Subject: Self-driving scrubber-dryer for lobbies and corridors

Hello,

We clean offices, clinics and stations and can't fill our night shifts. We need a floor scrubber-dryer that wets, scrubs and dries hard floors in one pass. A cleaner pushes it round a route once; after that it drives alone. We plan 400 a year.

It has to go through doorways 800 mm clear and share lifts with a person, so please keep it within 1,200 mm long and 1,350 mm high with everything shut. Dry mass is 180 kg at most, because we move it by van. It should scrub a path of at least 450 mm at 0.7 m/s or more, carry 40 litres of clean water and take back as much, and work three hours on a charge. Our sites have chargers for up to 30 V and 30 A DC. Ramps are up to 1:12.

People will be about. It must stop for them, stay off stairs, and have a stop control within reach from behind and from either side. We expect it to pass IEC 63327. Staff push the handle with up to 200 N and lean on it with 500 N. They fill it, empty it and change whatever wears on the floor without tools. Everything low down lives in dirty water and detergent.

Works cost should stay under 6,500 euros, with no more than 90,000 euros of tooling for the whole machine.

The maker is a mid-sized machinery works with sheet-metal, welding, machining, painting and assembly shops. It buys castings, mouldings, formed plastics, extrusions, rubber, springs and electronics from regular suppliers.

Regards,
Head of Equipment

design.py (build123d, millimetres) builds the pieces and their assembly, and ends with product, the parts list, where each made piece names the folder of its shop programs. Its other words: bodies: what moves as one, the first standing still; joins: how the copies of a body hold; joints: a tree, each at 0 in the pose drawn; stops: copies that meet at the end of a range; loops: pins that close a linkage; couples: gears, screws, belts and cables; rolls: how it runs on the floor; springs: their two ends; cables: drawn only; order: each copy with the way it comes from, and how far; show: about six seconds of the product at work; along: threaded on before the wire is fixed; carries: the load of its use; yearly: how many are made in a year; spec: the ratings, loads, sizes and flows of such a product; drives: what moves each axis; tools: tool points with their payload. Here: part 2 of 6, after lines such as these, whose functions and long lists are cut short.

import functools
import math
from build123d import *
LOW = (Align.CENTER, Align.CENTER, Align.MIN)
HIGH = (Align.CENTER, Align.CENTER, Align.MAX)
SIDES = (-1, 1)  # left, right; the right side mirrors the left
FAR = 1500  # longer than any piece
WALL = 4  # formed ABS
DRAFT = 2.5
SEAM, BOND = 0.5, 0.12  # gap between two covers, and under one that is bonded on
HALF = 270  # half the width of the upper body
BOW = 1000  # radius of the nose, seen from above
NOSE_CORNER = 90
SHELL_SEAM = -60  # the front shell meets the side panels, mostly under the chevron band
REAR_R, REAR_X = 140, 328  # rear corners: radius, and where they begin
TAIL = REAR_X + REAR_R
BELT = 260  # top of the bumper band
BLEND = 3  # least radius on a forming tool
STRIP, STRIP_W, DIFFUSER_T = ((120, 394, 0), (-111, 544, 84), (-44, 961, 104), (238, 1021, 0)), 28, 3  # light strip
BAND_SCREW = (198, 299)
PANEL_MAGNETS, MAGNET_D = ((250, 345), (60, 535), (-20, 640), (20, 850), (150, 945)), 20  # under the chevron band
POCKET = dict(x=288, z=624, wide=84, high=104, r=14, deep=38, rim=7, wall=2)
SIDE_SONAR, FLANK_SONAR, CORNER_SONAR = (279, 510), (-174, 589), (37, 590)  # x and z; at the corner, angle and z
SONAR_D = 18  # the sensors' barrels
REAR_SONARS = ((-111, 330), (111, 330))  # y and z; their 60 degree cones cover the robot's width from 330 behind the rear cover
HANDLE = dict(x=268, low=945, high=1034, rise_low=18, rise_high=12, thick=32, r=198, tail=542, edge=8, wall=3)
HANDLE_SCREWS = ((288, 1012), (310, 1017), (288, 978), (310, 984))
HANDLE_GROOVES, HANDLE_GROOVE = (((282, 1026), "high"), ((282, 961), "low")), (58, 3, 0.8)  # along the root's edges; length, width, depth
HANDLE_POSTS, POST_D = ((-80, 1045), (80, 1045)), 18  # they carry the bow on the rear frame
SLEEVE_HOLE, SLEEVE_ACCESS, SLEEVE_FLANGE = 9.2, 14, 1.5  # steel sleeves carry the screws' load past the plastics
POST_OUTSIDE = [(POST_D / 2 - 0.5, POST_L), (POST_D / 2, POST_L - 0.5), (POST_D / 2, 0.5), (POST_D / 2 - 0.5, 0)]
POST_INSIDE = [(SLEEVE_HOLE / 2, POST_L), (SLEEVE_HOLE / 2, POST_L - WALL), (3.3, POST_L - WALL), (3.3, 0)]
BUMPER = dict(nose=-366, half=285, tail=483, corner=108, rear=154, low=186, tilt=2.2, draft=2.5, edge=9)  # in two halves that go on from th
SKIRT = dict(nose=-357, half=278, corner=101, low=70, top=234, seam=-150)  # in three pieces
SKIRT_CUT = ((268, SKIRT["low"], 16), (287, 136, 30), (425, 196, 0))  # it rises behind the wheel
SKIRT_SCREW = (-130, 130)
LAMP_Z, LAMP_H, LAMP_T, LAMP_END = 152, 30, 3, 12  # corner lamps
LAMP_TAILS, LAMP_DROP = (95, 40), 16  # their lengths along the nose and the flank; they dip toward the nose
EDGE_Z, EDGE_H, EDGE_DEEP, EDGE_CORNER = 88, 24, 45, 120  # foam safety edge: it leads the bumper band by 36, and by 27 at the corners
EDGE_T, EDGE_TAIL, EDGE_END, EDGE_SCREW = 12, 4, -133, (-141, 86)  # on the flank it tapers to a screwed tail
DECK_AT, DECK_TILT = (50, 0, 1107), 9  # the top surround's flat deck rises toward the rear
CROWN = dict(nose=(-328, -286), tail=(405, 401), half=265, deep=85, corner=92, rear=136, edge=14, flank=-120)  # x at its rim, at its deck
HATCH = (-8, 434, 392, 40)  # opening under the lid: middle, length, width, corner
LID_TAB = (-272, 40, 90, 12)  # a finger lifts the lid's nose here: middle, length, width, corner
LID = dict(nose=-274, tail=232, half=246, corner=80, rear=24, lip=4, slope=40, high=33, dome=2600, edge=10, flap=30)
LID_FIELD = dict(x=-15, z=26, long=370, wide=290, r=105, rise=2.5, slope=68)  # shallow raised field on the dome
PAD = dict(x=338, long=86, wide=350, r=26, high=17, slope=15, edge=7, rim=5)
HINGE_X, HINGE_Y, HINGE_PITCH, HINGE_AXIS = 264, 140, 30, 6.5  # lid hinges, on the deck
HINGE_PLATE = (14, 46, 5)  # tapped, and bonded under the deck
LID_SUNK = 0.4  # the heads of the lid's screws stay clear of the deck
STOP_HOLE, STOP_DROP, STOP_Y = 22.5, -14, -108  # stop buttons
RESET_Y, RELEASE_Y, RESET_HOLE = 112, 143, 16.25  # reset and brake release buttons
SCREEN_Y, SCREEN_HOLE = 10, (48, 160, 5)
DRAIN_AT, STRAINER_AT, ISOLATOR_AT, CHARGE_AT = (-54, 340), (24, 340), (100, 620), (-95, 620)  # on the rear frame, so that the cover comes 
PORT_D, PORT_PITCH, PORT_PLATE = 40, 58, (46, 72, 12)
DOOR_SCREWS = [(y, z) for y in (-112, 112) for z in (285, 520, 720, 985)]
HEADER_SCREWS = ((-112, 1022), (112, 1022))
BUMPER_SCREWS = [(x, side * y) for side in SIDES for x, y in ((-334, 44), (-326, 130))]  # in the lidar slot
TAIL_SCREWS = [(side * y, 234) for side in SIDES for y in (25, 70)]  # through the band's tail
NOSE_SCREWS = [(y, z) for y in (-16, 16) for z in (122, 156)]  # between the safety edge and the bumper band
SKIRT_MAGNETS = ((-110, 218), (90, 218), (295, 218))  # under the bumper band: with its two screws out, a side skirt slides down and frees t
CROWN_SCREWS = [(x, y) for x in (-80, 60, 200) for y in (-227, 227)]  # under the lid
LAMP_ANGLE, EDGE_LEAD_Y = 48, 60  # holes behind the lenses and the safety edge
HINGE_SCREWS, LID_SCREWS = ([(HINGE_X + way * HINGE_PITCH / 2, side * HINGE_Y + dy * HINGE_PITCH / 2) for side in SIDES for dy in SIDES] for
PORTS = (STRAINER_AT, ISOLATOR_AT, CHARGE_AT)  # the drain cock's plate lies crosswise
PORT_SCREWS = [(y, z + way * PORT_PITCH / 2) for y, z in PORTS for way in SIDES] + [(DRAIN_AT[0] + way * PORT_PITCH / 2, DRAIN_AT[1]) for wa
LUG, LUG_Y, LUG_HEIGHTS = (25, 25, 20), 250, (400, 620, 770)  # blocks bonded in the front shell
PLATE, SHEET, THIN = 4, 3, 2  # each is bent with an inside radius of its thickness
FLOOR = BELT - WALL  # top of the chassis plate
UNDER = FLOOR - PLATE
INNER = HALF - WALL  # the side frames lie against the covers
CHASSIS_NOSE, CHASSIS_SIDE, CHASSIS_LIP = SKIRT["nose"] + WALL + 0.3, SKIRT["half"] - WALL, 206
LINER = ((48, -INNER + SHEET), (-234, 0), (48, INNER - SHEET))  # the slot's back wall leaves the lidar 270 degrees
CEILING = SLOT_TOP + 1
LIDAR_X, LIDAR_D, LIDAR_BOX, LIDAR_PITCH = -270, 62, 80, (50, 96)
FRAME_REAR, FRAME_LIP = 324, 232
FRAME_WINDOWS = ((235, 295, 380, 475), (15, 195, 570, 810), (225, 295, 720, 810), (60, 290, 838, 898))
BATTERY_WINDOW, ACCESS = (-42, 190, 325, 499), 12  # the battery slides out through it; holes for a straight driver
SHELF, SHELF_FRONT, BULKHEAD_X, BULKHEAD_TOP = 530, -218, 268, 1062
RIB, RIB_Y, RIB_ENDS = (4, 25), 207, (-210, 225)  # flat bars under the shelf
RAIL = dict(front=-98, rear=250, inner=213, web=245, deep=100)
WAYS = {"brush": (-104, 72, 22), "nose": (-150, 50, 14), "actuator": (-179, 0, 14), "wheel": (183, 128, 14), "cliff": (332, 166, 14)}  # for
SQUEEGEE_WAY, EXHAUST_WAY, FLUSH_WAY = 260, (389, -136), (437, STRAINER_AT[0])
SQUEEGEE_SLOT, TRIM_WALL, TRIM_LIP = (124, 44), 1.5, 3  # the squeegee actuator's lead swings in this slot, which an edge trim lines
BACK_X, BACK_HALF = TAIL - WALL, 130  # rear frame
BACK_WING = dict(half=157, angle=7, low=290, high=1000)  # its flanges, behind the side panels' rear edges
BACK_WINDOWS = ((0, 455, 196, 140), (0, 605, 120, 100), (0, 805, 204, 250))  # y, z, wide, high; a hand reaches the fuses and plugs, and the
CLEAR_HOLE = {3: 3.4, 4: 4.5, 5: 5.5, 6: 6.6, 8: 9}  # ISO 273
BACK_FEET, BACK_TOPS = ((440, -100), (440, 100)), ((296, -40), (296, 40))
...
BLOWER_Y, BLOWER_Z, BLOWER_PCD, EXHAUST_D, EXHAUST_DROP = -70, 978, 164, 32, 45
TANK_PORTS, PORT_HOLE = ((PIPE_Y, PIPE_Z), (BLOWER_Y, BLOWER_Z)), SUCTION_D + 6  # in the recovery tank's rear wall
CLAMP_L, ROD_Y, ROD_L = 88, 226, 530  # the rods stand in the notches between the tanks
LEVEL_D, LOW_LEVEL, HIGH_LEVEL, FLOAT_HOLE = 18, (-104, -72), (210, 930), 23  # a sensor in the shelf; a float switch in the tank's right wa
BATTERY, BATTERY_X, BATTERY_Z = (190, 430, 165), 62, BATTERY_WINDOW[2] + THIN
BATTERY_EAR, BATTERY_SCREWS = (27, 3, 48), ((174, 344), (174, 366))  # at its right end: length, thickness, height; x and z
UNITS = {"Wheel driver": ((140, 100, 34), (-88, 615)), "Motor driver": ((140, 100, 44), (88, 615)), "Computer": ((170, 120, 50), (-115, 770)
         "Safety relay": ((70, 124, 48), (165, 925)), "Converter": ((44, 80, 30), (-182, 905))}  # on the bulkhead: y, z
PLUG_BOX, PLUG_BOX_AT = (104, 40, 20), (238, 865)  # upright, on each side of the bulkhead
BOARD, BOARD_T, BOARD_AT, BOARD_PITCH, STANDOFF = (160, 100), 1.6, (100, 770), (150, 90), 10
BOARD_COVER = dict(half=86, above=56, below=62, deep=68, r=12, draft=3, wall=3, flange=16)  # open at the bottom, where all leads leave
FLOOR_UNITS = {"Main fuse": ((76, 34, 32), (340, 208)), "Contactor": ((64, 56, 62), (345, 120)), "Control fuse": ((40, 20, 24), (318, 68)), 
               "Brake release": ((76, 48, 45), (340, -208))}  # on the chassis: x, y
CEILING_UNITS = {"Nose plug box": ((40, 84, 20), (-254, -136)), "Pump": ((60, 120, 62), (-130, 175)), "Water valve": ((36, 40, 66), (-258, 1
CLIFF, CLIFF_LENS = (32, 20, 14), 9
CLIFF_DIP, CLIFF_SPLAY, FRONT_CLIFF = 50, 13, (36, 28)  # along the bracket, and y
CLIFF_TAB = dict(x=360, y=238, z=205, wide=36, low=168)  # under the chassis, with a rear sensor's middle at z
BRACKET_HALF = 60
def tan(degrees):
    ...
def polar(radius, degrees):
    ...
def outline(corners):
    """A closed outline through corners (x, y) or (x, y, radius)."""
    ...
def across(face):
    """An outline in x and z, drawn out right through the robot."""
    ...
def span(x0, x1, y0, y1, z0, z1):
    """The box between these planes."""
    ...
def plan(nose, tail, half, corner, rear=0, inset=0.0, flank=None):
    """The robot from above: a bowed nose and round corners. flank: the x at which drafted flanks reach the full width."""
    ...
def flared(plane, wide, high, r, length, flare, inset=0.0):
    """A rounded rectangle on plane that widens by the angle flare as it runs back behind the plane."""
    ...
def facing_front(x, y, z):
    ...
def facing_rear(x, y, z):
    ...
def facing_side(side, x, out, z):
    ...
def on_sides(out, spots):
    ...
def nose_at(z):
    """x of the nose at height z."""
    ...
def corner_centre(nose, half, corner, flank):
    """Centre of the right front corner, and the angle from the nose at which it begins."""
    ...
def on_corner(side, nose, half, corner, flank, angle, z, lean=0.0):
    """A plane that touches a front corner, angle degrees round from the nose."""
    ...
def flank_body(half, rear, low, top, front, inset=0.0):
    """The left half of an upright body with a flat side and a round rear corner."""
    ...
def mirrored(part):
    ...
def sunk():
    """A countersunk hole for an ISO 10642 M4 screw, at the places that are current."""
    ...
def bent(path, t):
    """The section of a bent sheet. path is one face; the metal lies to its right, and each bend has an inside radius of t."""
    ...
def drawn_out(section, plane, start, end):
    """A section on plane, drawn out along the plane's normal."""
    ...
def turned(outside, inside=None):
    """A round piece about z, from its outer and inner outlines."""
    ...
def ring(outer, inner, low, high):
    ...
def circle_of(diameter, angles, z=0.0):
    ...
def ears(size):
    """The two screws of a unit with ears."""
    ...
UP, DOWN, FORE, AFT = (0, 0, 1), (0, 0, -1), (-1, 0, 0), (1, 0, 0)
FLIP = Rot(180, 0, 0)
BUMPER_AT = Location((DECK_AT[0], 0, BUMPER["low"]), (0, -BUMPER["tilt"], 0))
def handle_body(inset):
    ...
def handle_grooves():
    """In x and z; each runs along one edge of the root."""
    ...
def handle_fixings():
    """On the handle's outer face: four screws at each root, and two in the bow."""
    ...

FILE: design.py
def make_handle():
    floor = HALF + HANDLE["thick"] - HANDLE_GROOVE[2]
    with BuildPart() as handle:
        add(handle_body(0))
        add(handle_body(HANDLE["wall"]), mode=Mode.SUBTRACT)
        for side in SIDES:
            add(drawn_out(handle_grooves(), Plane.XZ, side * floor, side * (floor + WALL)), mode=Mode.SUBTRACT)
        with Locations(*handle_fixings()):
            CounterBoreHole(SLEEVE_HOLE / 2, SLEEVE_ACCESS / 2, HANDLE["thick"] / 2, HANDLE["thick"] + 1)
    return handle.part


def make_handle_post():
    return turned(POST_OUTSIDE, POST_INSIDE)


def bumper_body(inset, below=0):
    """Built on its slanted lower edge; its top is level once it is in place."""
    b = BUMPER
    with BuildPart() as body:
        for z in (-below, 110):
            with BuildSketch(Plane.XY.offset(z)):
                add(plan(b["nose"] - DECK_AT[0], b["tail"] - DECK_AT[0], b["half"], b["corner"], b["rear"], inset + z * tan(b["draft"])))
        loft()
        split(bisect_by=Plane(BUMPER_AT.inverse() * Location((0, 0, BELT - inset))), keep=Keep.BOTTOM)
        fillet(body.faces().sort_by(Axis.Z)[-1].edges(), b["edge"] - inset)
    return body.part


def bumper_opening():
    """The band's ledge leaves this free; its front screws stand in four lobes."""
    with BuildSketch() as sketch:
        add(plan(BUMPER["nose"] + 26, TAIL - WALL + SEAM, INNER + SEAM, 90, REAR_R - WALL))
        with Locations(*BUMPER_SCREWS):
            Circle(14, mode=Mode.SUBTRACT)
        fillet([v for v in sketch.vertices() if any(math.dist((v.X, v.Y), at) < 14.1 for at in BUMPER_SCREWS)], 10)
    return sketch.sketch


def band_tail(y, z):
    """A plane that touches the bumper band's tail, once it is in place."""
    lean, foot = BUMPER["draft"] + BUMPER["tilt"], (BUMPER_AT * Pos(BUMPER["tail"] - DECK_AT[0], 0)).position
    dx, dz = polar(1, lean)
    return Plane((foot.X - (z - foot.Z) * tan(lean), y, z), x_dir=(0, 1, 0), z_dir=(dx, 0, dz))


def band_screws(side):
    """Where the screws of one half stand on it."""
    places = [Pos(x, y, BELT) for x, y in BUMPER_SCREWS] + [band_tail(*spot).location for spot in TAIL_SCREWS]
    return [BUMPER_AT.inverse() * place for place in places if place.position.Y * side > 0]


def make_left_bumper_band():
    top = Plane(BUMPER_AT.inverse() * Location((0, 0, BELT)))
    with BuildPart() as band:
        add(bumper_body(0))
        add(bumper_body(WALL, 1), mode=Mode.SUBTRACT)
        with BuildSketch(top.offset(1)):
            add(bumper_opening())
        extrude(amount=WALL + 2, dir=DOWN, mode=Mode.SUBTRACT)
        split(bisect_by=Plane.XZ.offset(SEAM / 2), keep=Keep.TOP)
        with Locations(*band_screws(-1)):
            sunk()
    return band.part


def make_right_bumper_band():
    return mirrored(make_left_bumper_band())


def skirt_body(inset, low, top):
    with BuildPart() as body:
        with BuildSketch(Plane.XY.offset(low)):
            add(plan(SKIRT["nose"], SKIRT["seam"] + 20 + inset, SKIRT["half"], SKIRT["corner"], inset=inset, flank=SKIRT["seam"]))
        extrude(amount=top - low)
    return body.part


def lamp_plane(side, angle):
    return on_corner(side, SKIRT["nose"], SKIRT["half"], SKIRT["corner"], SKIRT["seam"], angle, LAMP_Z)


def make_front_skirt():
    with BuildPart() as skirt:
        add(skirt_body(0, SKIRT["low"], SKIRT["top"]))
        add(skirt_body(WALL, SKIRT["low"], SKIRT["top"]), mode=Mode.SUBTRACT)
        add(span(-FAR, SKIRT["seam"] - SEAM, -FAR, FAR, 0, FAR), mode=Mode.INTERSECT)
        with Locations(*[facing_front(SKIRT["nose"], *at) for at in NOSE_SCREWS]):
            sunk()
        with Locations(*[lamp_plane(side, LAMP_ANGLE) for side in SIDES]):
            Cylinder(SONAR_D / 2, 4 * WALL, mode=Mode.SUBTRACT)
        with Locations(facing_front(SKIRT["nose"], EDGE_LEAD_Y, EDGE_Z)):
            Hole(3, 3 * WALL)
    return skirt.part


def skirt_outline():
    return outline([(SKIRT["seam"], SKIRT["low"]), *SKIRT_CUT, (SKIRT_CUT[-1][0], SKIRT["top"]), (SKIRT["seam"], SKIRT["top"])])


def side_skirt_body(inset, margin=0):
    return flank_body(SKIRT["half"], REAR_R + SKIRT["half"] - HALF - 1, SKIRT["low"] - margin, SKIRT["top"] + margin, SKIRT["seam"] - margin, inset)


def make_left_side_skirt():
    with BuildPart() as skirt:
        add(side_skirt_body(0))
        add(side_skirt_body(WALL), mode=Mode.SUBTRACT)
        add(across(skirt_outline()), mode=Mode.INTERSECT)
        with Locations(Plane.XZ.offset(SKIRT["half"])):
            with Locations(*SKIRT_MAGNETS):
                Hole(MAGNET_D / 2 + 0.05, 2 * WALL)
            with Locations(SKIRT_SCREW):
                Hole(2.75, 2 * WALL)
            with Locations(EDGE_SCREW):
                Hole(CLEAR_HOLE[4] / 2, 2 * WALL)
    return skirt.part


def make_right_side_skirt():
    return mirrored(make_left_side_skirt())


def lamp_tip(start, way, down):
    """Corners of the lens along the nose, from start toward that way; it dips toward down."""
    knee, tip = start + way * LAMP_END, start + way * LAMP_TAILS[0]
    return [(knee, -LAMP_H / 2, 100), (tip, down * LAMP_DROP - LAMP_H / 2, LAMP_END), (tip, down * LAMP_DROP + LAMP_H / 2, LAMP_END), (knee, LAMP_H / 2, 100)]


def make_lamp_lens(side):
    """An opal strip, bent hot round a front corner of the skirt."""
    x, y, begins = corner_centre(SKIRT["nose"], SKIRT["half"], SKIRT["corner"], SKIRT["seam"])
    first, last = lamp_plane(side, begins), lamp_plane(side, 90 - DRAFT)
    with BuildPart() as lens:
        with BuildSketch(Plane((x, side * y, LAMP_Z), x_dir=first.z_dir, z_dir=first.z_dir.cross(Vector(0, 0, 1)))):
            with Locations((SKIRT["corner"] + LAMP_T / 2, 0)):
                Rectangle(LAMP_T, LAMP_H)
        revolve(axis=Axis((x, side * y, 0), (0, 0, -side)), revolution_arc=90 - DRAFT - begins)
        with BuildSketch(last):
            add(outline([(0, -LAMP_H / 2), (-side * LAMP_TAILS[1], -LAMP_H / 2, LAMP_END), (-side * LAMP_TAILS[1], LAMP_H / 2, LAMP_END), (0, LAMP_H / 2)]))
        extrude(amount=LAMP_T)
        with BuildPart():
            add(drawn_out(outline([(0, -LAMP_H / 2), *lamp_tip(0, side, -1), (0, LAMP_H / 2)]), first, -3 * LAMP_T, 2 * LAMP_T))
            add(Pos(SKIRT["nose"] + BOW) * ring(2 * (BOW + LAMP_T), 2 * BOW, SKIRT["low"], SKIRT["top"]), mode=Mode.INTERSECT)
    return lens.part


def make_left_lamp_lens():
    return make_lamp_lens(-1)


def make_right_lamp_lens():
    return make_lamp_lens(1)


def crown_body(inset, below=0):
    """The top surround, with its deck at z = 0."""
    c = CROWN
    with BuildPart() as body:
        for z in (-c["deep"] - below, -inset):
            share = 1 + z / c["deep"]
            nose, tail = (a + (b - a) * share for a, b in (c["nose"], c["tail"]))
            lean = inset * (math.hypot(1, (c["nose"][1] - c["nose"][0]) / c["deep"]) - 1)
            with BuildSketch(Plane.XY.offset(z)):
                add(plan(nose + lean, tail, c["half"] - share * c["deep"] * tan(BUMPER["draft"]), c["corner"], c["rear"], inset, c["flank"]))
        loft()
        fillet(body.faces().sort_by(Axis.Z)[-1].edges(), c["edge"] - inset)
    return body.part


def crown_openings():
    with BuildSketch() as sketch:
        with Locations((HATCH[0], 0)):
            RectangleRounded(*HATCH[1:])
        with Locations((PAD["x"], 0)):
            RectangleRounded(PAD["long"] - 20, PAD["wide"] - 30, 20)  # under the rear pad
    return sketch.sketch


def make_top_surround():
    with BuildPart() as surround:
        add(crown_body(0))
        add(crown_body(WALL, 1), mode=Mode.SUBTRACT)
        extrude(crown_openings(), -2 * CROWN["edge"], mode=Mode.SUBTRACT)
        with Locations(*CROWN_SCREWS):
            sunk()
        with Locations(*HINGE_SCREWS):
            Hole(2.75, 2 * WALL)
    return surround.part


def make_hinge_plate():
    with BuildPart() as plate:
        Box(*HINGE_PLATE, align=HIGH)
        with GridLocations(0, HINGE_PITCH, 1, 2):
            Hole(2.5)
    return plate.part


def lid_body(inset):
    """The lid's dome; its lip lies on z = 0."""
    d, f = LID, LID_FIELD
    centre = ((d["nose"] + d["tail"]) / 2 + 10, 0, d["high"] - d["dome"])
    with BuildPart() as body:
        for z in (-1, 40):
            back = d["lip"] + (z - WALL) * tan(d["slope"]) + inset / math.cos(math.radians(d["slope"]))
            with BuildSketch(Plane.XY.offset(z)):
                add(plan(d["nose"], d["tail"], d["half"], d["corner"], d["rear"] + 20, back))
        loft()
        with Locations(centre):
            Sphere(d["dome"] - inset, rotation=(0, 90, 90), mode=Mode.INTERSECT)
        fillet(body.faces().filter_by(GeomType.SPHERE).edges(), d["edge"] - inset)
        with BuildPart():
            top = d["high"] + 2 * WALL
            shrink = 2 * (top - f["z"]) * tan(f["slope"])
            add(flared(Plane((f["x"], 0, top)), f["long"] - shrink, f["wide"] - shrink, f["r"] - shrink / 2, top - 10, f["slope"], inset))
            with Locations(centre):
                Sphere(d["dome"] + f["rise"] - inset, rotation=(0, 90, 90), mode=Mode.INTERSECT)
    return body.part


def lid_outline():
    with BuildSketch() as sketch:
        add(plan(LID["nose"], LID["tail"] + LID["flap"], LID["half"], LID["corner"], LID["rear"]))
        with Locations((LID_TAB[0], 0)):
            RectangleRounded(*LID_TAB[1:])
        fillet([v for v in sketch.vertices() if abs(abs(v.Y) - LID_TAB[2] / 2) < 0.01 and v.X > LID["nose"]], 4)
    return sketch.sketch


def make_lid():
    with BuildPart() as lid:
        extrude(lid_outline(), WALL)
        add(lid_body(0))
        add(lid_body(WALL), mode=Mode.SUBTRACT)
        split(bisect_by=Plane.XY, keep=Keep.TOP)
        with Locations(*[Pos(spot) * FLIP for spot in LID_SCREWS]):
            CounterSinkHole(2.75, 5.6 + LID_SUNK, depth=2 * WALL, counter_sink_angle=90)
    return lid.part


def pad_body(inset):
    p = PAD
    shrink = 2 * p["high"] * tan(p["slope"])
    with BuildPart() as body:
        add(flared(Plane((p["x"], 0, p["high"])), p["long"] - shrink, p["wide"] - shrink, p["r"] - shrink / 2, p["high"] + inset, p["slope"], inset))
        fillet(body.faces().sort_by(Axis.Z)[-1].edges(), p["edge"] - inset)
    return body.part


def pad_outline():
    p = PAD
    front, back, half = HINGE_X + 2, p["x"] + p["long"] / 2 + p["rim"], p["wide"] / 2 + p["rim"]
    return outline([(front, -half, 6), (back, -half, p["r"] + p["rim"]), (back, half, p["r"] + p["rim"]), (front, half, 6)])


def make_rear_pad():
    with BuildPart() as pad:
        extrude(pad_outline(), WALL)
        add(pad_body(0))
        add(pad_body(WALL), mode=Mode.SUBTRACT)
        with BuildSketch(Plane((PAD["x"], SCREEN_Y, PAD["high"]))):
            RectangleRounded(*SCREEN_HOLE)
        extrude(amount=-WALL, mode=Mode.SUBTRACT)
        with Locations((PAD["x"], STOP_Y, PAD["high"])):
            Hole(STOP_HOLE / 2, 2 * WALL)
        with Locations((PAD["x"], RESET_Y, PAD["high"]), (PAD["x"], RELEASE_Y, PAD["high"])):
            Hole(RESET_HOLE / 2, 2 * WALL)
        with Locations((0, 0, WALL)), Locations(*HINGE_SCREWS):
            Hole(2.75, 2 * WALL)
    return pad.part


# ================================================================ frame
def swing_buffers():
    """The rubber stops that the swing bracket's cheeks meet."""
    spot = Rot(0, 0, SWING) * Pos(BUFFER_AT, CHEEK + BUFFER_D / 2)
    return [(SWING_X + spot.position.X, side * spot.position.Y) for side in SIDES]


def way_spots(*names):
    return sorted({(x, side * y) for x, y, _ in (WAYS[name] for name in names) for side in SIDES})


def unit_screws(units):
    return [(x + dx, y + dy) for size, (x, y) in units.values() for dx, dy in ears(size)]


def plug_box_screws():
    return [(side * PLUG_BOX_AT[0], PLUG_BOX_AT[1] + dz) for side in SIDES for dz, _ in ears(PLUG_BOX)]


def spring_posts():
    return [(SWING_X + SPRING_HOLE[0], side * SPRING_POST_Y) for side in SIDES]


def swing_holes(depth):
    """For the swing pin and the screws of its stops."""
    with Locations((SWING_X, 0)):
        Hole(6.25, depth)
    with Locations(*swing_buffers()):
        Hole(CLEAR_HOLE[8] / 2, depth)


def make_chassis_plate():
    front = CHASSIS_NOSE + 2 * PLATE
    with BuildPart() as plate:
        with BuildSketch(Plane.XY.offset(UNDER)):
            add(plan(CHASSIS_NOSE, BACK_X, INNER, 96, REAR_R - WALL))
            add(outline([(front, -FAR), (FAR, -FAR), (FAR, FAR), (front, FAR)]), mode=Mode.INTERSECT)
            for name, (_, _, r) in WAYS.items():
                with Locations(*way_spots(name)):
                    Circle(r, mode=Mode.SUBTRACT)
            with Locations(EXHAUST_WAY):
                Circle(WAYS["brush"][2], mode=Mode.SUBTRACT)
            with Locations(FLUSH_WAY):
                Circle(WAYS["wheel"][2], mode=Mode.SUBTRACT)
            with Locations((SQUEEGEE_WAY, 0)):
                SlotOverall(*SQUEEGEE_SLOT, rotation=90, mode=Mode.SUBTRACT)
        extrude(amount=PLATE)
        x0, x1 = SKIRT["seam"] + 2, REAR_X - 12
        with BuildPart() as lips:
            for side in SIDES:
                add(drawn_out(bent([(side * INNER, FLOOR), (side * CHASSIS_SIDE, FLOOR), (side * CHASSIS_SIDE, SKIRT["low"])][::side], PLATE), Plane.YZ, x0, x1))
            stay, low = SKIRT_SCREW[0] + 18, EDGE_SCREW[1] - 10
            add(across(outline([(x0, FLOOR), (x0, low, 6), (stay, low, 6), (stay, CHASSIS_LIP, 6), (x1, CHASSIS_LIP, 6), (x1, FLOOR)])), mode=Mode.INTERSECT)
        add(drawn_out(bent([(CHASSIS_NOSE, SKIRT["low"] + 4), (CHASSIS_NOSE, FLOOR), (front, FLOOR)], PLATE), Plane.XZ, -24, 24))
        knee, foot = (band_tail(0, z).offset(-WALL).origin for z in (FLOOR, TAIL_SCREWS[0][1] - 16))
        add(drawn_out(bent([(BACK_X, FLOOR), (knee.X - (FLOOR - knee.Z) * (foot.X - knee.X) / (knee.Z - foot.Z), FLOOR), (foot.X, foot.Z)], PLATE), Plane.XZ, -90, 90))
        with Locations(*[band_tail(*spot).offset(-WALL) for spot in TAIL_SCREWS]):
            Hole(2, PLATE)
        with Locations(Plane.XY.offset(FLOOR)):
            with Locations(*BUMPER_SCREWS, *unit_screws(FLOOR_UNITS)):
                Hole(2, PLATE)
            with Locations(*BACK_FEET, *spring_posts()):
                Hole(CLEAR_HOLE[6] / 2, PLATE)
            swing_holes(PLATE)
        with Locations(*[facing_front(CHASSIS_NOSE, *at) for at in NOSE_SCREWS], *on_sides(CHASSIS_SIDE, [EDGE_SCREW])):
            Hole(2, PLATE)
        with Locations(*[facing_side(side, SKIRT_SCREW[0], CHASSIS_SIDE, SKIRT_SCREW[1]) for side in SIDES]):
            Hole(CLEAR_HOLE[5] / 2, PLATE)
    return plate.part


def make_swing_doubler():
    front, rear, half = DOUBLER
    with BuildPart() as doubler:
        with BuildSketch():
            add(outline([(front, -half, 8), (rear, -half, 8), (rear, half, 8), (front, half, 8)]))
        extrude(amount=-DOUBLER_T)
        swing_holes(DOUBLER_T)
    return doubler.part


def mount_screws():
    """The four screws of a wheel drive, from its axle."""
    return [polar(DRIVE_PCD / 2, a) for a in MOUNT_ANGLES[:4]]


def make_wheel_bracket():
    """A channel whose outer face lies on y = 0, with the axle at the origin; the drive rises into its slot."""
    half, low, top = BRACKET_HALF, -26, UNDER - AXLE_Z
    with BuildPart() as bracket:
        add(drawn_out(bent([(half, 34), (half, 0), (-half, 0), (-half, 34)], PLATE), Plane.XY, low, top))
        with BuildSketch(Plane.XZ):
            with Locations((0, -50)):
                SlotCenterToCenter(100, NOSE_D + 0.5, rotation=90)
            with Locations(*mount_screws()):
                Circle(3.3)
            with Locations((0, 115)):
                RectangleRounded(60, 80, 14)
        extrude(amount=-PLATE, mode=Mode.SUBTRACT)
    return bracket.part


def make_cliff_tab():
    """About its sensor's middle, with y upward; turned over, it serves the other side."""
    t = CLIFF_TAB
    half, low, top = t["wide"] / 2, t["low"] - t["z"], UNDER - t["z"]
    with BuildPart() as tab:
        with BuildSketch():
            add(outline([(-half, low, 6), (half, low, 6), (half, top), (-half, top)]))
            with Locations(*[polar(x, 90 + CLIFF_SPLAY) for x, _ in ears(CLIFF)]):
                Circle(2, mode=Mode.SUBTRACT)
        extrude(amount=PLATE / 2, both=True)
    return tab.part


def castor_screws():
    return [(dx * CASTOR_PITCH[0] / 2, side * CASTOR_Y + dy * CASTOR_PITCH[1] / 2) for side in SIDES for dx in SIDES for dy in SIDES]


def make_castor_beam():
    with BuildPart() as beam:
        add(drawn_out(bent([(BEAM_HALF, UNDER), (BEAM_HALF, CASTOR_H), (-BEAM_HALF, CASTOR_H), (-BEAM_HALF, UNDER)], PLATE), Plane.YZ, -BEAM_W / 2, BEAM_W / 2))
        lip, half = -BEAM_W / 2 - 2 * PLATE, BEAM_HALF - 3 * PLATE
        add(drawn_out(bent([(-BEAM_W / 2, CASTOR_H), (lip, CASTOR_H), (lip, CASTOR_H + BEAM_LIP)], PLATE), Plane.XZ, -half, half))
        with Locations(Plane.XY.offset(CASTOR_H + PLATE)), Locations(*castor_screws()):
            Hole(CLEAR_HOLE[8] / 2, PLATE)
    return beam.part


def make_nose_plate():
    """It lies round the castor beam and backs the front skirt, so that a knock on the safety edge goes into the frame."""
    rear, lip = SKIRT["seam"] - 4, CASTOR_X - BEAM_W / 2 - 2 * PLATE
    with BuildPart() as plate:
        with BuildSketch():
            add(plan(SKIRT["nose"], rear + WALL + 1, SKIRT["half"], SKIRT["corner"], inset=WALL + 1, flank=SKIRT["seam"]))
            add(outline([(lip, -BEAM_HALF), (0, -BEAM_HALF), (0, BEAM_HALF), (lip, BEAM_HALF)]), mode=Mode.SUBTRACT)
            with Locations((CHASSIS_NOSE, 0)):  # for the chassis' stay
                RectangleRounded(4 * PLATE, 54, 3, mode=Mode.SUBTRACT)
        extrude(amount=PLATE)
    return plate.part


def cheeks(way, low, top, pins, beyond=16):
    """A channel round the origin that carries two arm pins; its web stands to that way in x."""
    web, tip = way * CHEEK_REACH, -way * beyond
    with BuildPart() as channel:
        add(drawn_out(bent([(tip, CHEEK), (web, CHEEK), (web, -CHEEK), (tip, -CHEEK)][::way], PLATE), Plane.XY, low, top))
        with BuildSketch(Plane.XZ):
            with Locations(*[(0, z) for z in pins]):
                Circle(PIN_HOLE / 2)
        extrude(amount=CHEEK, both=True, mode=Mode.SUBTRACT)
    return channel.part


def make_deck_hanger():
    with BuildPart() as hanger:
        add(cheeks(-1, CASTOR_H + PLATE, UNDER, ARM_HEIGHTS))
    return hanger.part


def make_slot_liner():
    with BuildPart() as liner:
        with BuildSketch(Plane.XY.offset(FLOOR)):
            add(bent([(x, y - math.copysign(0.1, y) * bool(y)) for x, y in LINER], THIN))
        extrude(amount=CEILING - FLOOR)
    return liner.part


def lidar_screws():
    return [(LIDAR_X + dx * LIDAR_PITCH[0] / 2, dy * LIDAR_PITCH[1] / 2) for dx in SIDES for dy in SIDES]


def make_slot_ceiling():
    (x0, y0), (x1, _), _ = LINER
    with BuildPart() as ceiling:
        with BuildSketch(Plane.XY.offset(CEILING)):
            add(plan(nose_at(CEILING), x0 + WALL + 1, HALF, NOSE_CORNER, inset=WALL + 1, flank=SHELL_SEAM))
            add(outline([(-FAR, -INNER), (x0, -INNER), (x0, INNER), (-FAR, INNER)]), mode=Mode.INTERSECT)
            add(outline([(x0 + 14, y0), (x1 + 14, 0, 40), (x0 + 14, -y0)]), mode=Mode.SUBTRACT)
            with Locations((LIDAR_X, 0)):
                Circle(LIDAR_D / 2 + 1, mode=Mode.SUBTRACT)
            with Locations(*lidar_screws(), *unit_screws(CEILING_UNITS)):
                Circle(1.5, mode=Mode.SUBTRACT)
        extrude(amount=SHEET)
    return ceiling.part


def frame_top(x):
    """The side frame ends just under the top surround's rim."""
    return DECK_AT[2] + (x - DECK_AT[0]) * tan(DECK_TILT) - CROWN["deep"] - 6


def make_left_side_frame():
    lip, foot, p = SHELL_SEAM + 2 * SHEET, CEILING + SHEET, POCKET
    notch, low, high = p["x"] - p["wide"] / 2 - 6, p["z"] - p["high"] / 2 - 6, p["z"] + p["high"] / 2 + 6
    with BuildPart() as frame:
        with BuildSketch(Plane.XZ.offset(INNER)):
            add(outline([(LINER[0][0], FLOOR), (FRAME_REAR, FLOOR), (FRAME_REAR, low, 4), (notch, low, 12), (notch, high, 12), (FRAME_REAR, high, 4),
                         (FRAME_REAR, frame_top(FRAME_REAR), 6), (lip, frame_top(lip)), (lip, foot), (LINER[0][0], foot)]))
            for x0, x1, z0, z1 in FRAME_WINDOWS:
                with Locations(((x0 + x1) / 2, (z0 + z1) / 2)):
                    RectangleRounded(x1 - x0, z1 - z0, 16, mode=Mode.SUBTRACT)
            x0, x1, z0, z1 = BATTERY_WINDOW
            add(outline([(x0, z0, 4), (x1, z0, 4), (x1, z1, 6), (x0, z1, 6)]), mode=Mode.SUBTRACT)
            for places, d in (([BAND_SCREW], CLEAR_HOLE[5]), (HANDLE_SCREWS, CLEAR_HOLE[6]), ([SIDE_SONAR, STRIP[-1][:2]], SONAR_D + 6), ([HIGH_LEVEL], FLOAT_HOLE + 15)):
                with Locations(*places):
                    Circle(d / 2, mode=Mode.SUBTRACT)
        extrude(amount=-SHEET)
        add(drawn_out(bent([(lip, -INNER), (SHELL_SEAM, -INNER), (SHELL_SEAM, -FRAME_LIP)], SHEET), Plane.XY, foot, frame_top(lip)))
        with Locations(*[facing_front(SHELL_SEAM, -LUG_Y, z) for z in LUG_HEIGHTS]):
            Hole(2.25, SHEET)
    return frame.part


def make_right_side_frame():
    return mirrored(make_left_side_frame())

def make_battery_tray():
    """It lies on the sills of both side frames. The battery slides in from the right up to the stop, and its ear is screwed to the tab."""
    half, low, end = BATTERY[0] / 2 + 3 + THIN, BATTERY_Z - THIN, BATTERY[1] / 2
    front, rear, top = BATTERY_X - half, BATTERY_X + half, BATTERY_Z + BATTERY_EAR[2] + 2
    with BuildPart() as tray:
        with BuildSketch(Plane.XY.offset(low)):
            add(outline([(front + 2 * THIN, -INNER), (rear - 2 * THIN, -INNER), (rear - 2 * THIN, INNER), (front + 2 * THIN, INNER)]))
            with Locations((BATTERY_X, 0)):
                RectangleRounded(BATTERY[0] - 60, BATTERY[1] - 60, 20, mode=Mode.SUBTRACT)
            with Locations((BATTERY_X, -INNER)):
                Rectangle(86, 2 * (INNER - end), mode=Mode.SUBTRACT)
        extrude(amount=THIN)
        add(drawn_out(bent([(front + 2 * THIN, low), (front, low), (front, low + 28)], THIN), Plane.XZ, SHEET - INNER, INNER - SHEET))
        add(drawn_out(bent([(rear, top), (rear, low), (rear - 2 * THIN, low)], THIN), Plane.XZ, 2 * THIN - end, INNER - SHEET))
        add(drawn_out(bent([(rear - THIN, end - 2 * THIN), (rear - THIN, end), (BATTERY_SCREWS[0][0] + 10, end)], THIN), Plane.XY, low + 4 * THIN, top))
        add(drawn_out(bent([(-end, low), (-end - 3 - THIN, low), (-end - 3 - THIN, low + 20)], THIN), Plane.YZ, BATTERY_X - 40, BATTERY_X + 40))
        with Locations(*[facing_side(1, x, end, z) for x, z in BATTERY_SCREWS]):
            Hole(CLEAR_HOLE[6] / 2, THIN)
    return tray.part


def make_tank_shelf():
    half, rear, lip = INNER - SHEET, BULKHEAD_X + 4 * SHEET, SHELF - 18
    with BuildPart() as shelf:
        add(drawn_out(bent([(SHELF_FRONT, lip), (SHELF_FRONT, SHELF), (rear, SHELF), (rear, lip)], SHEET), Plane.XZ, -210, 210))
        with BuildSketch(Plane.XY.offset(SHELF)):
            add(outline([(SHELL_SEAM + 10, -half), (225, -half), (225, half), (SHELL_SEAM + 10, half)]))
        extrude(amount=-SHEET)
        with BuildSketch(Plane.XY.offset(SHELF)):
            for x, (dx, y, d) in ((CLEAN_X, CLEAN_OUTLET), (DIRTY_X, DIRTY_OUTLET)):
                with Locations((x + dx, y)):
                    Circle(d / 2 + 8.3)  # the outlet's collar locates the tank
            with Locations((CLAMP_X, -ROD_Y), (CLAMP_X, ROD_Y)):
                Circle(3.3)
            with Locations(LOW_LEVEL):
                Circle(LEVEL_D / 2)
            with Locations(*unit_screws({"Pump": CEILING_UNITS["Pump"]})):
                Circle(ACCESS / 2)
        extrude(amount=-SHEET, mode=Mode.SUBTRACT)
    return shelf.part


def make_shelf_rib():
    with BuildPart() as rib:
        with BuildSketch(Plane.YZ.offset(RIB_ENDS[0])):
            Rectangle(*RIB)
        extrude(amount=RIB_ENDS[1] - RIB_ENDS[0])
    return rib.part


def pipe_screws():
    return [(PIPE_Y + way * PIPE_PITCH / 2, PIPE_Z) for way in SIDES]


def board_screws():
    return [(BOARD_AT[0] + dy * BOARD_PITCH[0] / 2, BOARD_AT[1] + dz * BOARD_PITCH[1] / 2) for dy in SIDES for dz in SIDES]


def board_cover_screws():
    """All three lie in line with the rear frame's window."""
    c = BOARD_COVER
    return [(BOARD_AT[0] + y, BOARD_AT[1] + z) for y, z in [(6 - c["half"] - c["flange"], dz * BOARD_PITCH[1] / 2) for dz in SIDES] + [(-10, c["above"] + c["flange"] - 6)]]


def blower_studs():
    return [(BLOWER_Y + y, BLOWER_Z + z) for y, z, _ in circle_of(BLOWER_PCD, QUARTERS)]


def make_bulkhead():
    """It stands on the shelf behind the tanks and carries the electronics."""
    half, waist, knee, shoulder, top = INNER - SHEET, 178, 705, 965, BULKHEAD_TOP - 2 * SHEET
    x, brow, neck = BULKHEAD_X, 1048, 60
    with BuildPart() as bulkhead:
        with BuildSketch(facing_rear(x, 0, 0)):
            right = [(waist, SHELF), (waist, knee, 12), (half, knee), (half, shoulder), (200, shoulder, 10), (200, brow, 8), (neck, brow, 4), (neck, top)]
            add(outline(right + [(-y, *rest) for y, *rest in right[::-1]]))
            for places, d in (([(BLOWER_Y, BLOWER_Z)], 70), ([(PIPE_Y, PIPE_Z)], SUCTION_D + 4), (unit_screws(UNITS) + plug_box_screws() + board_screws() + board_cover_screws() + pipe_screws(), 3), (blower_studs(), 5),
                              ([(side * LUG_Y, LUG_HEIGHTS[-1]) for side in SIDES], ACCESS)):
                with Locations(*places):
                    Circle(d / 2, mode=Mode.SUBTRACT)
        extrude(amount=SHEET)
        add(drawn_out(bent([(x, top), (x, BULKHEAD_TOP), (BACK_TOPS[0][0] + 14, BULKHEAD_TOP)], SHEET), Plane.XZ, -neck, neck))
        with Locations(Plane.XY.offset(BULKHEAD_TOP)), Locations(*BACK_TOPS):
            Hole(CLEAR_HOLE[6] / 2, SHEET)
    return bulkhead.part


def make_left_top_rail():
    """Built under the top surround's deck, which lies at z = 0."""
    r = RAIL
    with BuildPart() as rail:
        add(drawn_out(bent([(SHEET - INNER, PLATE - r["deep"]), (-r["web"], PLATE - r["deep"]), (-r["web"], -WALL), (-r["inner"], -WALL)], PLATE), Plane.YZ, r["front"], r["rear"]))
        with Locations(Plane.XY.offset(-WALL)), Locations(*[at for at in CROWN_SCREWS if at[1] < 0]):
            Hole(2, PLATE)
        with BuildSketch(Plane.XY.offset(-WALL)):  # the tank rod and its nut go in here
            with Locations(((CLAMP_X - DECK_AT[0]) / math.cos(math.radians(DECK_TILT)), -r["inner"])):
                RectangleRounded(30, 46, 10)
        extrude(amount=-PLATE, mode=Mode.SUBTRACT)
    return rail.part


def make_right_top_rail():
    return mirrored(make_left_top_rail())


def make_rear_frame():
    top, foot, arm, w = BULKHEAD_TOP + PLATE, BACK_FEET[0][0] - 14, BACK_TOPS[0][0] - 12, BACK_WING
    knee = BACK_HALF + 2 * PLATE * tan(w["angle"] / 2)
    edge = BACK_X - (w["half"] - knee) * tan(w["angle"])
    with BuildPart() as frame:
        add(drawn_out(bent([(arm, top), (BACK_X, top), (BACK_X, FLOOR), (foot, FLOOR)], PLATE), Plane.XZ, -BACK_HALF, BACK_HALF))
        add(drawn_out(bent([(edge, w["half"]), (BACK_X, knee), (BACK_X, -knee), (edge, -w["half"])], PLATE), Plane.XY, w["low"], w["high"]))
        with BuildSketch(Plane.XY.offset(top)):
            for side in SIDES:
                add(outline([(arm - 1, side * 56), (arm + 30, side * 56), (BACK_X - 20, side * (BACK_HALF + 1)), (arm - 1, side * (BACK_HALF + 1))]))
            with Locations((385, 0)):
                RectangleRounded(80, 90, 16)
        extrude(amount=-PLATE, mode=Mode.SUBTRACT)
        with BuildSketch(facing_rear(BACK_X, 0, FLOOR)):  # it stands on two feet; the flush hose passes between them
            RectangleRounded(2 * BACK_FEET[1][1] - 50, 8 * PLATE, PLATE)
        extrude(amount=foot - BACK_X, mode=Mode.SUBTRACT)
        with BuildSketch(facing_rear(BACK_X, 0, 0)):
            for y, z, wide, high in BACK_WINDOWS:
                with Locations((y, z)):
                    RectangleRounded(wide, high, 20)
            for places, d in (((DRAIN_AT, *PORTS), PORT_D + 1), ([(PIPE_Y, PIPE_Z)], PORT_HOLE), (REAR_SONARS, SONAR_D), (HANDLE_POSTS, CLEAR_HOLE[6]), ((*DOOR_SCREWS, *HEADER_SCREWS, *PORT_SCREWS), 4)):
                with Locations(*places):
                    Circle(d / 2)
        extrude(amount=-PLATE, mode=Mode.SUBTRACT)
        with Locations(*[(*at, top) for at in BACK_TOPS], *[(*at, FLOOR + PLATE) for at in BACK_FEET]):
            Hole(CLEAR_HOLE[6] / 2, PLATE)
    return frame.part


# ================================================================ wheel drive
def keyway(key, z, d):
    """The seat of a parallel key on a shaft along z, open toward +x."""
    width, length, depth = key
    with BuildPart() as seat:
        with BuildSketch(Plane((d / 2 - depth, 0, z), x_dir=UP, z_dir=AFT)):
            SlotOverall(length, width)
        extrude(amount=width)
    return seat.part


def key_slot(key, d, low, high):
    """The slot in a hub for that key."""
    return span(0, d / 2 + key[0] - key[2] + 0.3, -key[0] / 2, key[0] / 2, low, high)


def make_hub_housing():
    with BuildPart() as housing:
        add(turned(HUB_OUTSIDE, HUB_INSIDE))
        with Locations(*circle_of(DRIVE_PCD, MOUNT_ANGLES, -PLATE)):
            Hole(3, MOUNT_DEPTH)
            Hole(2.5)
        with Locations(*circle_of(DRIVE_PCD, REDUCER_ANGLES, -PLATE)):
            CounterBoreHole(2.75, 4.75, 6)
    return housing.part


def make_wheel_axle():
    with BuildPart() as axle:
        add(turned(AXLE_OUTSIDE))
        for z, d in AXLE_KEYS:
            add(keyway(BIG_KEY, z, d), mode=Mode.SUBTRACT)
    return axle.part


def make_wheel():
    with BuildPart() as wheel:
        add(turned(WHEEL_OUTSIDE, WHEEL_INSIDE))
        add(key_slot(BIG_KEY, AXLE_KEYS[1][1], HUB_Z, NUT_Z), mode=Mode.SUBTRACT)
    return wheel.part


def make_tyre():
    with BuildPart() as tyre:
        add(ring(WHEEL_D, RIM_D, -WHEEL_W / 2, WHEEL_W / 2))
        fillet(tyre.edges().filter_by(GeomType.CIRCLE).sort_by(SortBy.RADIUS)[-2:], 5)
    return tyre.part


def make_motor_housing():
    with BuildPart() as housing:
        add(turned(MOTOR_OUTSIDE, MOTOR_INSIDE))
        with Locations(*circle_of(MOTOR_PCD, QUARTERS, MOTOR_WALL)):
            Hole(2.25, MOTOR_WALL + 1)
        with Locations(*circle_of(CAP_PCD, QUARTERS, MOTOR_L)):
            Hole(2, 10)
            Hole(3.3 / 2, 14)
    return housing.part


def make_motor_shaft():
    with BuildPart() as shaft:
        add(turned(SHAFT_OUTSIDE))
        for z, d in MOTOR_KEYS:
            add(keyway(SMALL_KEY, z, d), mode=Mode.SUBTRACT)
    return shaft.part


def make_motor_end_plate():
    """Steel, because the brake's disc rubs on it."""
    with BuildPart() as plate:
        add(turned(END_OUTSIDE, END_INSIDE))
        for places, d in ((circle_of(CAP_PCD, QUARTERS), 4.5), (circle_of(BRAKE_PCD, THIRDS), 3), (circle_of(2 * LEAD_R, LEAD_ANGLES), LEAD_HOLE)):
            with Locations(Plane.XY.offset(BRAKE_Z)), Locations(*places):
                Hole(d / 2)
    return plate.part


def make_motor_cap():
    with BuildPart() as cap:
        add(turned(CAP_OUTSIDE, CAP_INSIDE))
        with Locations(*circle_of(CAP_PCD, QUARTERS, BRAKE_Z + 4)):
            Hole(2.25, 4)
        with Locations((*PLUG_AT, BRAKE_Z + CAP_L)):
            Hole(PLUG_THREAD / 2, 4)
    return cap.part


# ================================================================ lifts
def make_lift_arm():
    """A channel from the actuator's pin at the origin to the pin at x = ARM_L. Its web lies on top, forked round the actuator,
    and its lower edges are cut back, so that it clears a wheel motor when the squeegee hangs lowest at a swing stop."""
    web = ARM_H / 2 + 2 * SHEET
    with BuildPart() as arm:
        for side in SIDES:
            with BuildSketch(Plane.XZ.offset(side * ARM_HALF)):
                with Locations((ARM_L / 2, 0)):
                    SlotCenterToCenter(ARM_L, ARM_H)
                with Locations((ARM_L / 2, -ARM_WAIST[1] - ARM_H / 2)):
                    SlotCenterToCenter(ARM_WAIST[0], ARM_H, mode=Mode.SUBTRACT)
                with Locations((0, 0), (ARM_L, 0)):
                    Circle(6, mode=Mode.SUBTRACT)
            extrude(amount=-side * SHEET)
        add(drawn_out(bent([(-ARM_HALF, ARM_H / 2), (-ARM_HALF, web), (ARM_HALF, web), (ARM_HALF, ARM_H / 2)], SHEET), Plane.YZ, ARM_EAR, ARM_L - ARM_EAR))
        with BuildSketch(Plane.XY.offset(web)):
            SlotOverall(2 * ARM_FORK[0], ARM_FORK[1])
        extrude(amount=-SHEET, mode=Mode.SUBTRACT)
    return arm.part


def make_arm_pin():
    with BuildPart() as pin:
        add(turned(PIN_OUTSIDE))
        add(ring(12, 2 * PIN_GROOVE[0], *PIN_GROOVE[1:]), mode=Mode.SUBTRACT)
    return pin.part


def make_pin_spacer():
    with BuildPart() as spacer:
        add(ring(14, PIN_HOLE, 0, SPACER_L))
    return spacer.part


def make_short_spacer():
    with BuildPart() as spacer:
        add(ring(14, PIN_HOLE, 0, SHORT_SPACER_L))
    return spacer.part


def make_tool_post():
    """It stands on the deck plate."""
    pins = [z - ARM_RISE - TOOL_TOP for z in ARM_HEIGHTS]
    with BuildPart() as post:
        add(cheeks(1, 0, pins[1] + 14, pins))
    return post.part


def roll_screws():
    return [(0, ROLL_Z), (0, ROLL_Z + ROLL_ARM)]


def make_carrier_post():
    """The upper pin lies in slots, and the eye bolt that sets it passes the web."""
    pins = [z - ARM_RISE - TOOL_TOP for z in ARM_HEIGHTS]
    with BuildPart() as post:
        add(cheeks(1, PLATE, pins[1] + 14, pins[:1]))
        with BuildSketch(Plane.XZ):
            with Locations((0, pins[1])):
                SlotCenterToCenter(2 * PITCH_PLAY, PIN_HOLE - 0.1)
        extrude(amount=CHEEK, both=True, mode=Mode.SUBTRACT)
        with Locations(facing_rear(CHEEK_REACH, 0, pins[1])):
            Hole(5.25, PLATE)
        with Locations(*[facing_rear(CHEEK_REACH, y, z - TOOL_TOP) for y, z in roll_screws()]):
            Hole(3.1, PLATE)
    return post.part


def make_wear_plate():
    with BuildPart() as plate:
        with BuildSketch():
            RectangleRounded(2 * (CHEEK - 2 * PLATE), ROLL_ARM + 24, 6)
            with GridLocations(0, ROLL_ARM, 1, 2):
                Circle(ROLL_HOLE / 2, mode=Mode.SUBTRACT)
        extrude(amount=WEAR_T)
    return plate.part


def make_swing_bracket():
    """About the upright swing axis: cheeks to the rear for the arms, lugs to the front for the swing pin."""
    pivot = SQUEEGEE_PIVOT - SWING_X
    back = pivot - CHEEK_REACH + PLATE
    with BuildPart() as bracket:
        with Locations((pivot, 0)):
            add(cheeks(-1, SWING_LOW + 3 * PLATE, SWING_TOP - 3 * PLATE, ARM_HEIGHTS[:1], 16 + RELIEF))
        with BuildSketch(Plane.XZ):
            with Locations((pivot + RELIEF / 2, ARM_HEIGHTS[1])):
                SlotCenterToCenter(RELIEF, PIN_HOLE - 0.1)
        extrude(amount=CHEEK, both=True, mode=Mode.SUBTRACT)
        with BuildPart() as lugs:
            add(drawn_out(bent([(-22, SWING_TOP), (back, SWING_TOP), (back, SWING_LOW), (-22, SWING_LOW)], PLATE), Plane.XZ, -22, 22))
            fillet(lugs.edges().filter_by(Axis.Z).group_by(Axis.X)[0], 14)
            Cylinder(SWING_BUSH[1] / 2, 2 * SWING_TOP + 2, mode=Mode.SUBTRACT)
        with Locations(*[facing_rear(back, side * RELIEF_Y, ARM_HEIGHTS[1]) for side in SIDES]):
            Hole(RELIEF_HOLE / 2, PLATE)
    return bracket.part


def make_spring_bar():
    """It lies on the swing bracket's cheeks, with an ear for each centring spring."""
    x, y, d = SPRING_HOLE
    right = [(x - 34, CHEEK), (x - 9, CHEEK, 2), (x - 9, y + 8, 6), (x + 8, y + 8, 6), (x + 8, CHEEK - 12, 4), (x - 14, CHEEK - 12, 8)]
    with BuildPart() as bar:
        with BuildSketch():
            add(outline(right + [(a, -b, *r) for a, b, *r in right[::-1]]))
            with Locations((x, -y), (x, y)):
                Circle(d / 2, mode=Mode.SUBTRACT)
        extrude(amount=SHEET / 2, both=True)
    return bar.part


def make_swing_pin():
    with BuildPart() as pin:
        add(turned(SWING_OUTSIDE))
        with Locations(Plane((0, 0, SWING_FOOT), z_dir=DOWN)):
            Hole(4, 17)
            Hole(6.8 / 2, 23)
    return pin.part


# ================================================================ brush deck, built with the plate's top at z = 0
def deck_holes(motor, nozzle, screw):
    """Holes of these diameters for both motors, the water nozzles and the guard's screws, as (x, y, diameter)."""
    return [hole for side in SIDES for hole in [(0, side * BRUSH_Y, motor), (NOZZLE_AT[0] - BRUSH_X, side * NOZZLE_AT[1], nozzle)]] + [(*spot, screw) for spot in GUARD_SCREWS]


def make_deck_plate():
    with BuildPart() as plate:
        with BuildSketch():
            SlotCenterToCenter(2 * BRUSH_Y, 2 * DECK_R, rotation=90)
            for x, y, d in deck_holes(50.5, 10, 4) + [(x, side * BRUSH_Y + y, 6.6) for side in SIDES for x, y, _ in circle_of(BRUSH_PCD, QUARTERS)]:
                with Locations((x, y)):
                    Circle(d / 2, mode=Mode.SUBTRACT)
        extrude(amount=-PLATE)
    return plate.part


def guard_body(inset, below=0):
    with BuildPart() as body:
        for depth in (inset, GUARD_H + below):
            with BuildSketch(Plane.XY.offset(-depth)):
                SlotCenterToCenter(2 * BRUSH_Y, 2 * (DECK_R + 2 - inset + depth * tan(GUARD_DRAFT)), rotation=90)
        loft()
        fillet(body.faces().sort_by(Axis.Z)[-1].edges(), 2 * BLEND + GUARD_WALL - inset)
    return body.part


def guard_holes():
    return deck_holes(BRUSH_PCD + 16, 14, 4.5)


def make_splash_guard():
    with BuildPart() as guard:
        add(guard_body(0))
        add(guard_body(GUARD_WALL, 1), mode=Mode.SUBTRACT)
        for x, y, d in guard_holes():
            with Locations((x, y)):
                Hole(d / 2, 2 * GUARD_WALL)
    return guard.part


def make_brush_hub():
    """Three pins drive the brush, and three magnets hold it up."""
    with BuildPart() as hub:
        add(turned(BRUSH_HUB_OUTSIDE, BRUSH_HUB_INSIDE))
        add(key_slot(BRUSH_KEY, 20, 0, BRUSH_HUB_OUTSIDE[0][1]), mode=Mode.SUBTRACT)
        with Locations(*circle_of(DRIVE_PIN_PCD, THIRDS, 10)):
            Hole(7.98 / 2)
        with Locations(*circle_of(DRIVE_PIN_PCD, [a + 60 for a in THIRDS])):
            Cylinder(12.1 / 2, 5, align=LOW, mode=Mode.SUBTRACT)
    return hub.part


# ================================================================ squeegee
def arc_point(arc, out, y):
    """The point out mm behind a wall's leading face, on the radius that meets that face at y."""
    x, r = arc
    dx, dy = polar(r + out, math.degrees(math.asin(y / r)))
    return x - r + dx, dy


def arc_plane(arc, out, y, z, way):
    """There, a plane that looks to the rear (way 1) or to the front (way -1)."""
    dx, dy = polar(way, math.degrees(math.asin(y / arc[1])))
    return Plane((*arc_point(arc, out, y), z), x_dir=(-dy, dx, 0), z_dir=(dx, dy, 0))


def curved_strip(arc, out, thick, low, high, half, hole, edge=0):
    """A strip that follows a wall of the squeegee, with the holes for the blade's screws. edge: the radius of a steel bar's long edges."""
    x, r = arc
    angle = math.degrees(math.asin(half / r))
    with BuildPart() as strip:
        with BuildSketch(Plane((x - r, 0, 0), x_dir=(*polar(1, -angle), 0), z_dir=(*polar(1, -angle - 90), 0))):
            add(outline([(r + out, low, edge), (r + out + thick, low, edge), (r + out + thick, high, edge), (r + out, high, edge)]))
        revolve(axis=Axis((x - r, 0, 0), UP), revolution_arc=2 * angle)
        if edge:
            left, *_, right = strip.faces().sort_by(Axis.Y)
            fillet(left.edges() + right.edges(), EDGE_BREAK)
        with Locations(*[arc_plane(arc, out, y, BAND_Z, 1) for y in BLADE_SCREW_Y]):
            Cylinder(hole / 2, 4 * thick, mode=Mode.SUBTRACT)
    return strip.part


def make_squeegee_front_wall():
    return curved_strip(*FRONT_WALL, 4, BAR_EDGE)


def make_squeegee_rear_wall():
    return curved_strip(*REAR_WALL, 4, BAR_EDGE)


def make_front_blade():
    with BuildPart() as blade:
        add(curved_strip(*FRONT_BLADE, BLADE_HOLE))
        with Locations(*[arc_plane(FRONT_ARC, 0, y, z, 1) for y in NOTCH_Y for z in (0, BLADE_H)]):  # water gets in through the notches
            Box(NOTCH[0], 2 * NOTCH[1], 4 * BLADE_T, mode=Mode.SUBTRACT)
    return blade.part


def make_rear_blade():
    return curved_strip(*REAR_BLADE, BLADE_HOLE)


def make_front_band():
    return curved_strip(*FRONT_BAND, BLADE_HOLE, BAR_EDGE)


def make_rear_band():
    return curved_strip(*REAR_BAND, BLADE_HOLE, BAR_EDGE)


def wing_plane(side):
    """A wing's riser stands here, clear of the folded blade."""
    return arc_plane(REAR_ARC, WING_GAP, side * WING_Y, 0, 1)


def wing_screws(side):
    return [Plane(wing_plane(side).from_local_coords((way * WING_PITCH / 2, SQUEEGEE_TOP, -WING_GAP - 11)), x_dir=wing_plane(side).x_dir, z_dir=UP).location for way in SIDES]


def make_squeegee_top():
    front, rear = ([arc_point(arc, out, y) for y in (-SQUEEGEE_HALF - 2, 0, SQUEEGEE_HALF + 2)] for arc, out in ((FRONT_ARC, -5), (REAR_ARC, PLATE + 5)))
    both = lambda x, y: [(x, side * y) for side in SIDES]
    with BuildPart() as top:
        with BuildSketch(Plane.XY.offset(SQUEEGEE_TOP)):
            with BuildLine():
                ThreePointArc(*front)
                ThreePointArc(*rear)
                Line(front[0], rear[0])
                Line(front[2], rear[2])
            make_face()
            with Locations(*both(SUPPORT_AT[0] - 30, SUPPORT_AT[1])):  # arms for the support castors
                SlotCenterToCenter(60, 32)
            for places, d in (([(SUCTION_X, 0)], SUCTION_D + 0.4), (both(*KNOB_AT), CLEAR_HOLE[8]), (both(*GUIDE_AT), CLEAR_HOLE[6]), (both(*SUPPORT_AT), 10.5),
                              ([tuple(place.position)[:2] for side in SIDES for place in wing_screws(side)], CLEAR_HOLE[5])):
                with Locations(*places):
                    Circle(d / 2, mode=Mode.SUBTRACT)
        extrude(amount=-PLATE)
    return top.part


def baffle_ends(side):
    """Where a baffle meets the front wall and the rear wall; it stands about square to both."""
    front = Vector(arc_point(FRONT_ARC, PLATE, side * BAFFLE_Y))
    return front, min((Vector(arc_point(REAR_ARC, 0, side * (BAFFLE_Y + k / 10))) for k in range(120)), key=lambda point: (point - front).length)


def make_end_baffle():
    front, rear = baffle_ends(1)
    with BuildPart() as baffle:
        with BuildSketch():
            Rectangle(round((rear - front).length - 0.3, 1), SQUEEGEE_TOP - PLATE - WALL_LOW)
        extrude(amount=BAFFLE_T / 2, both=True)
    return baffle.part


def make_suction_spout():
    with BuildPart() as spout:
        add(ring(SUCTION_D, SUCTION_D - 2 * SUCTION_WALL, 0, SPOUT_L))
    return spout.part


def make_squeegee_carrier():
    """A fork: the knobs clamp in slots that open to the rear, so that the squeegee breaks away on a blow. Its upright rolls on the post."""
    face, rear = POST_FACE + WEAR_T, KNOB_AT[0] + 18
    front = face + 2 * PLATE
    right = [(front, CHEEK), (front + 14, CHEEK, 10), (KNOB_AT[0] - 20, KNOB_AT[1] + 18, 16), (rear, KNOB_AT[1] + 18, 6)]
    with BuildPart() as carrier:
        with BuildSketch(Plane.XY.offset(TOOL_TOP)):
            add(outline(right + [(x, -y, *r) for x, y, *r in right[::-1]]))
            for x, y, d in ((SUCTION_X, 0, SUCTION_D + 12), *[(KNOB_AT[0], side * KNOB_AT[1], 9) for side in SIDES]):
                with Locations((x + 30, y)):
                    SlotCenterToCenter(60, d, mode=Mode.SUBTRACT)
        extrude(amount=-PLATE)
        add(drawn_out(bent([(front, SQUEEGEE_TOP), (face, SQUEEGEE_TOP), (face, CARRIER_TOP)], PLATE), Plane.XZ, -CHEEK, CHEEK))
        with BuildSketch(facing_rear(face, 0, ROLL_Z)):
            Circle(ROLL_HOLE / 2)
            with Locations((0, ROLL_ARM)):
                SlotOverall(2 * ROLL_ARM * tan(ROLL) + ROLL_HOLE - 0.1, ROLL_HOLE + 0.4)
        extrude(amount=PLATE, mode=Mode.SUBTRACT)
    return carrier.part


def make_roller():
    with BuildPart() as roller:
        add(turned(ROLLER_OUTSIDE, ROLLER_INSIDE))
    return roller.part


def wing_outline():
    lead = [wing_plane(-1).from_local_coords((u, 0, 2 * SHEET)) for u in (-200, 200)]
    x_at = lambda y: lead[0].X + (y - lead[0].Y) * (lead[1].X - lead[0].X) / (lead[1].Y - lead[0].Y)
    return outline([(x_at(-WING_OUT), -WING_OUT, 8), (WING_REAR, -WING_OUT, 20), (WING_REAR, -WING_IN, 10), (x_at(-WING_IN), -WING_IN, 4)])


def make_left_wing():
    riser = wing_plane(-1)
    section = Plane(riser.origin, x_dir=riser.z_dir, z_dir=-riser.x_dir)
    with BuildPart() as wing:
        add(drawn_out(wing_outline(), Plane.XY, WING_Z, WING_Z + SHEET))
        add(drawn_out(bent([(2 * SHEET, WING_Z), (0, WING_Z), (0, SQUEEGEE_TOP), (-WING_GAP - WING_REACH, SQUEEGEE_TOP)], SHEET), section, -WING_RISER / 2, WING_RISER / 2))
        with Locations(*wing_screws(-1)):
            Cylinder(CLEAR_HOLE[5] / 2, SHEET, align=LOW, mode=Mode.SUBTRACT)
    return wing.part


def make_right_wing():
    return mirrored(make_left_wing())
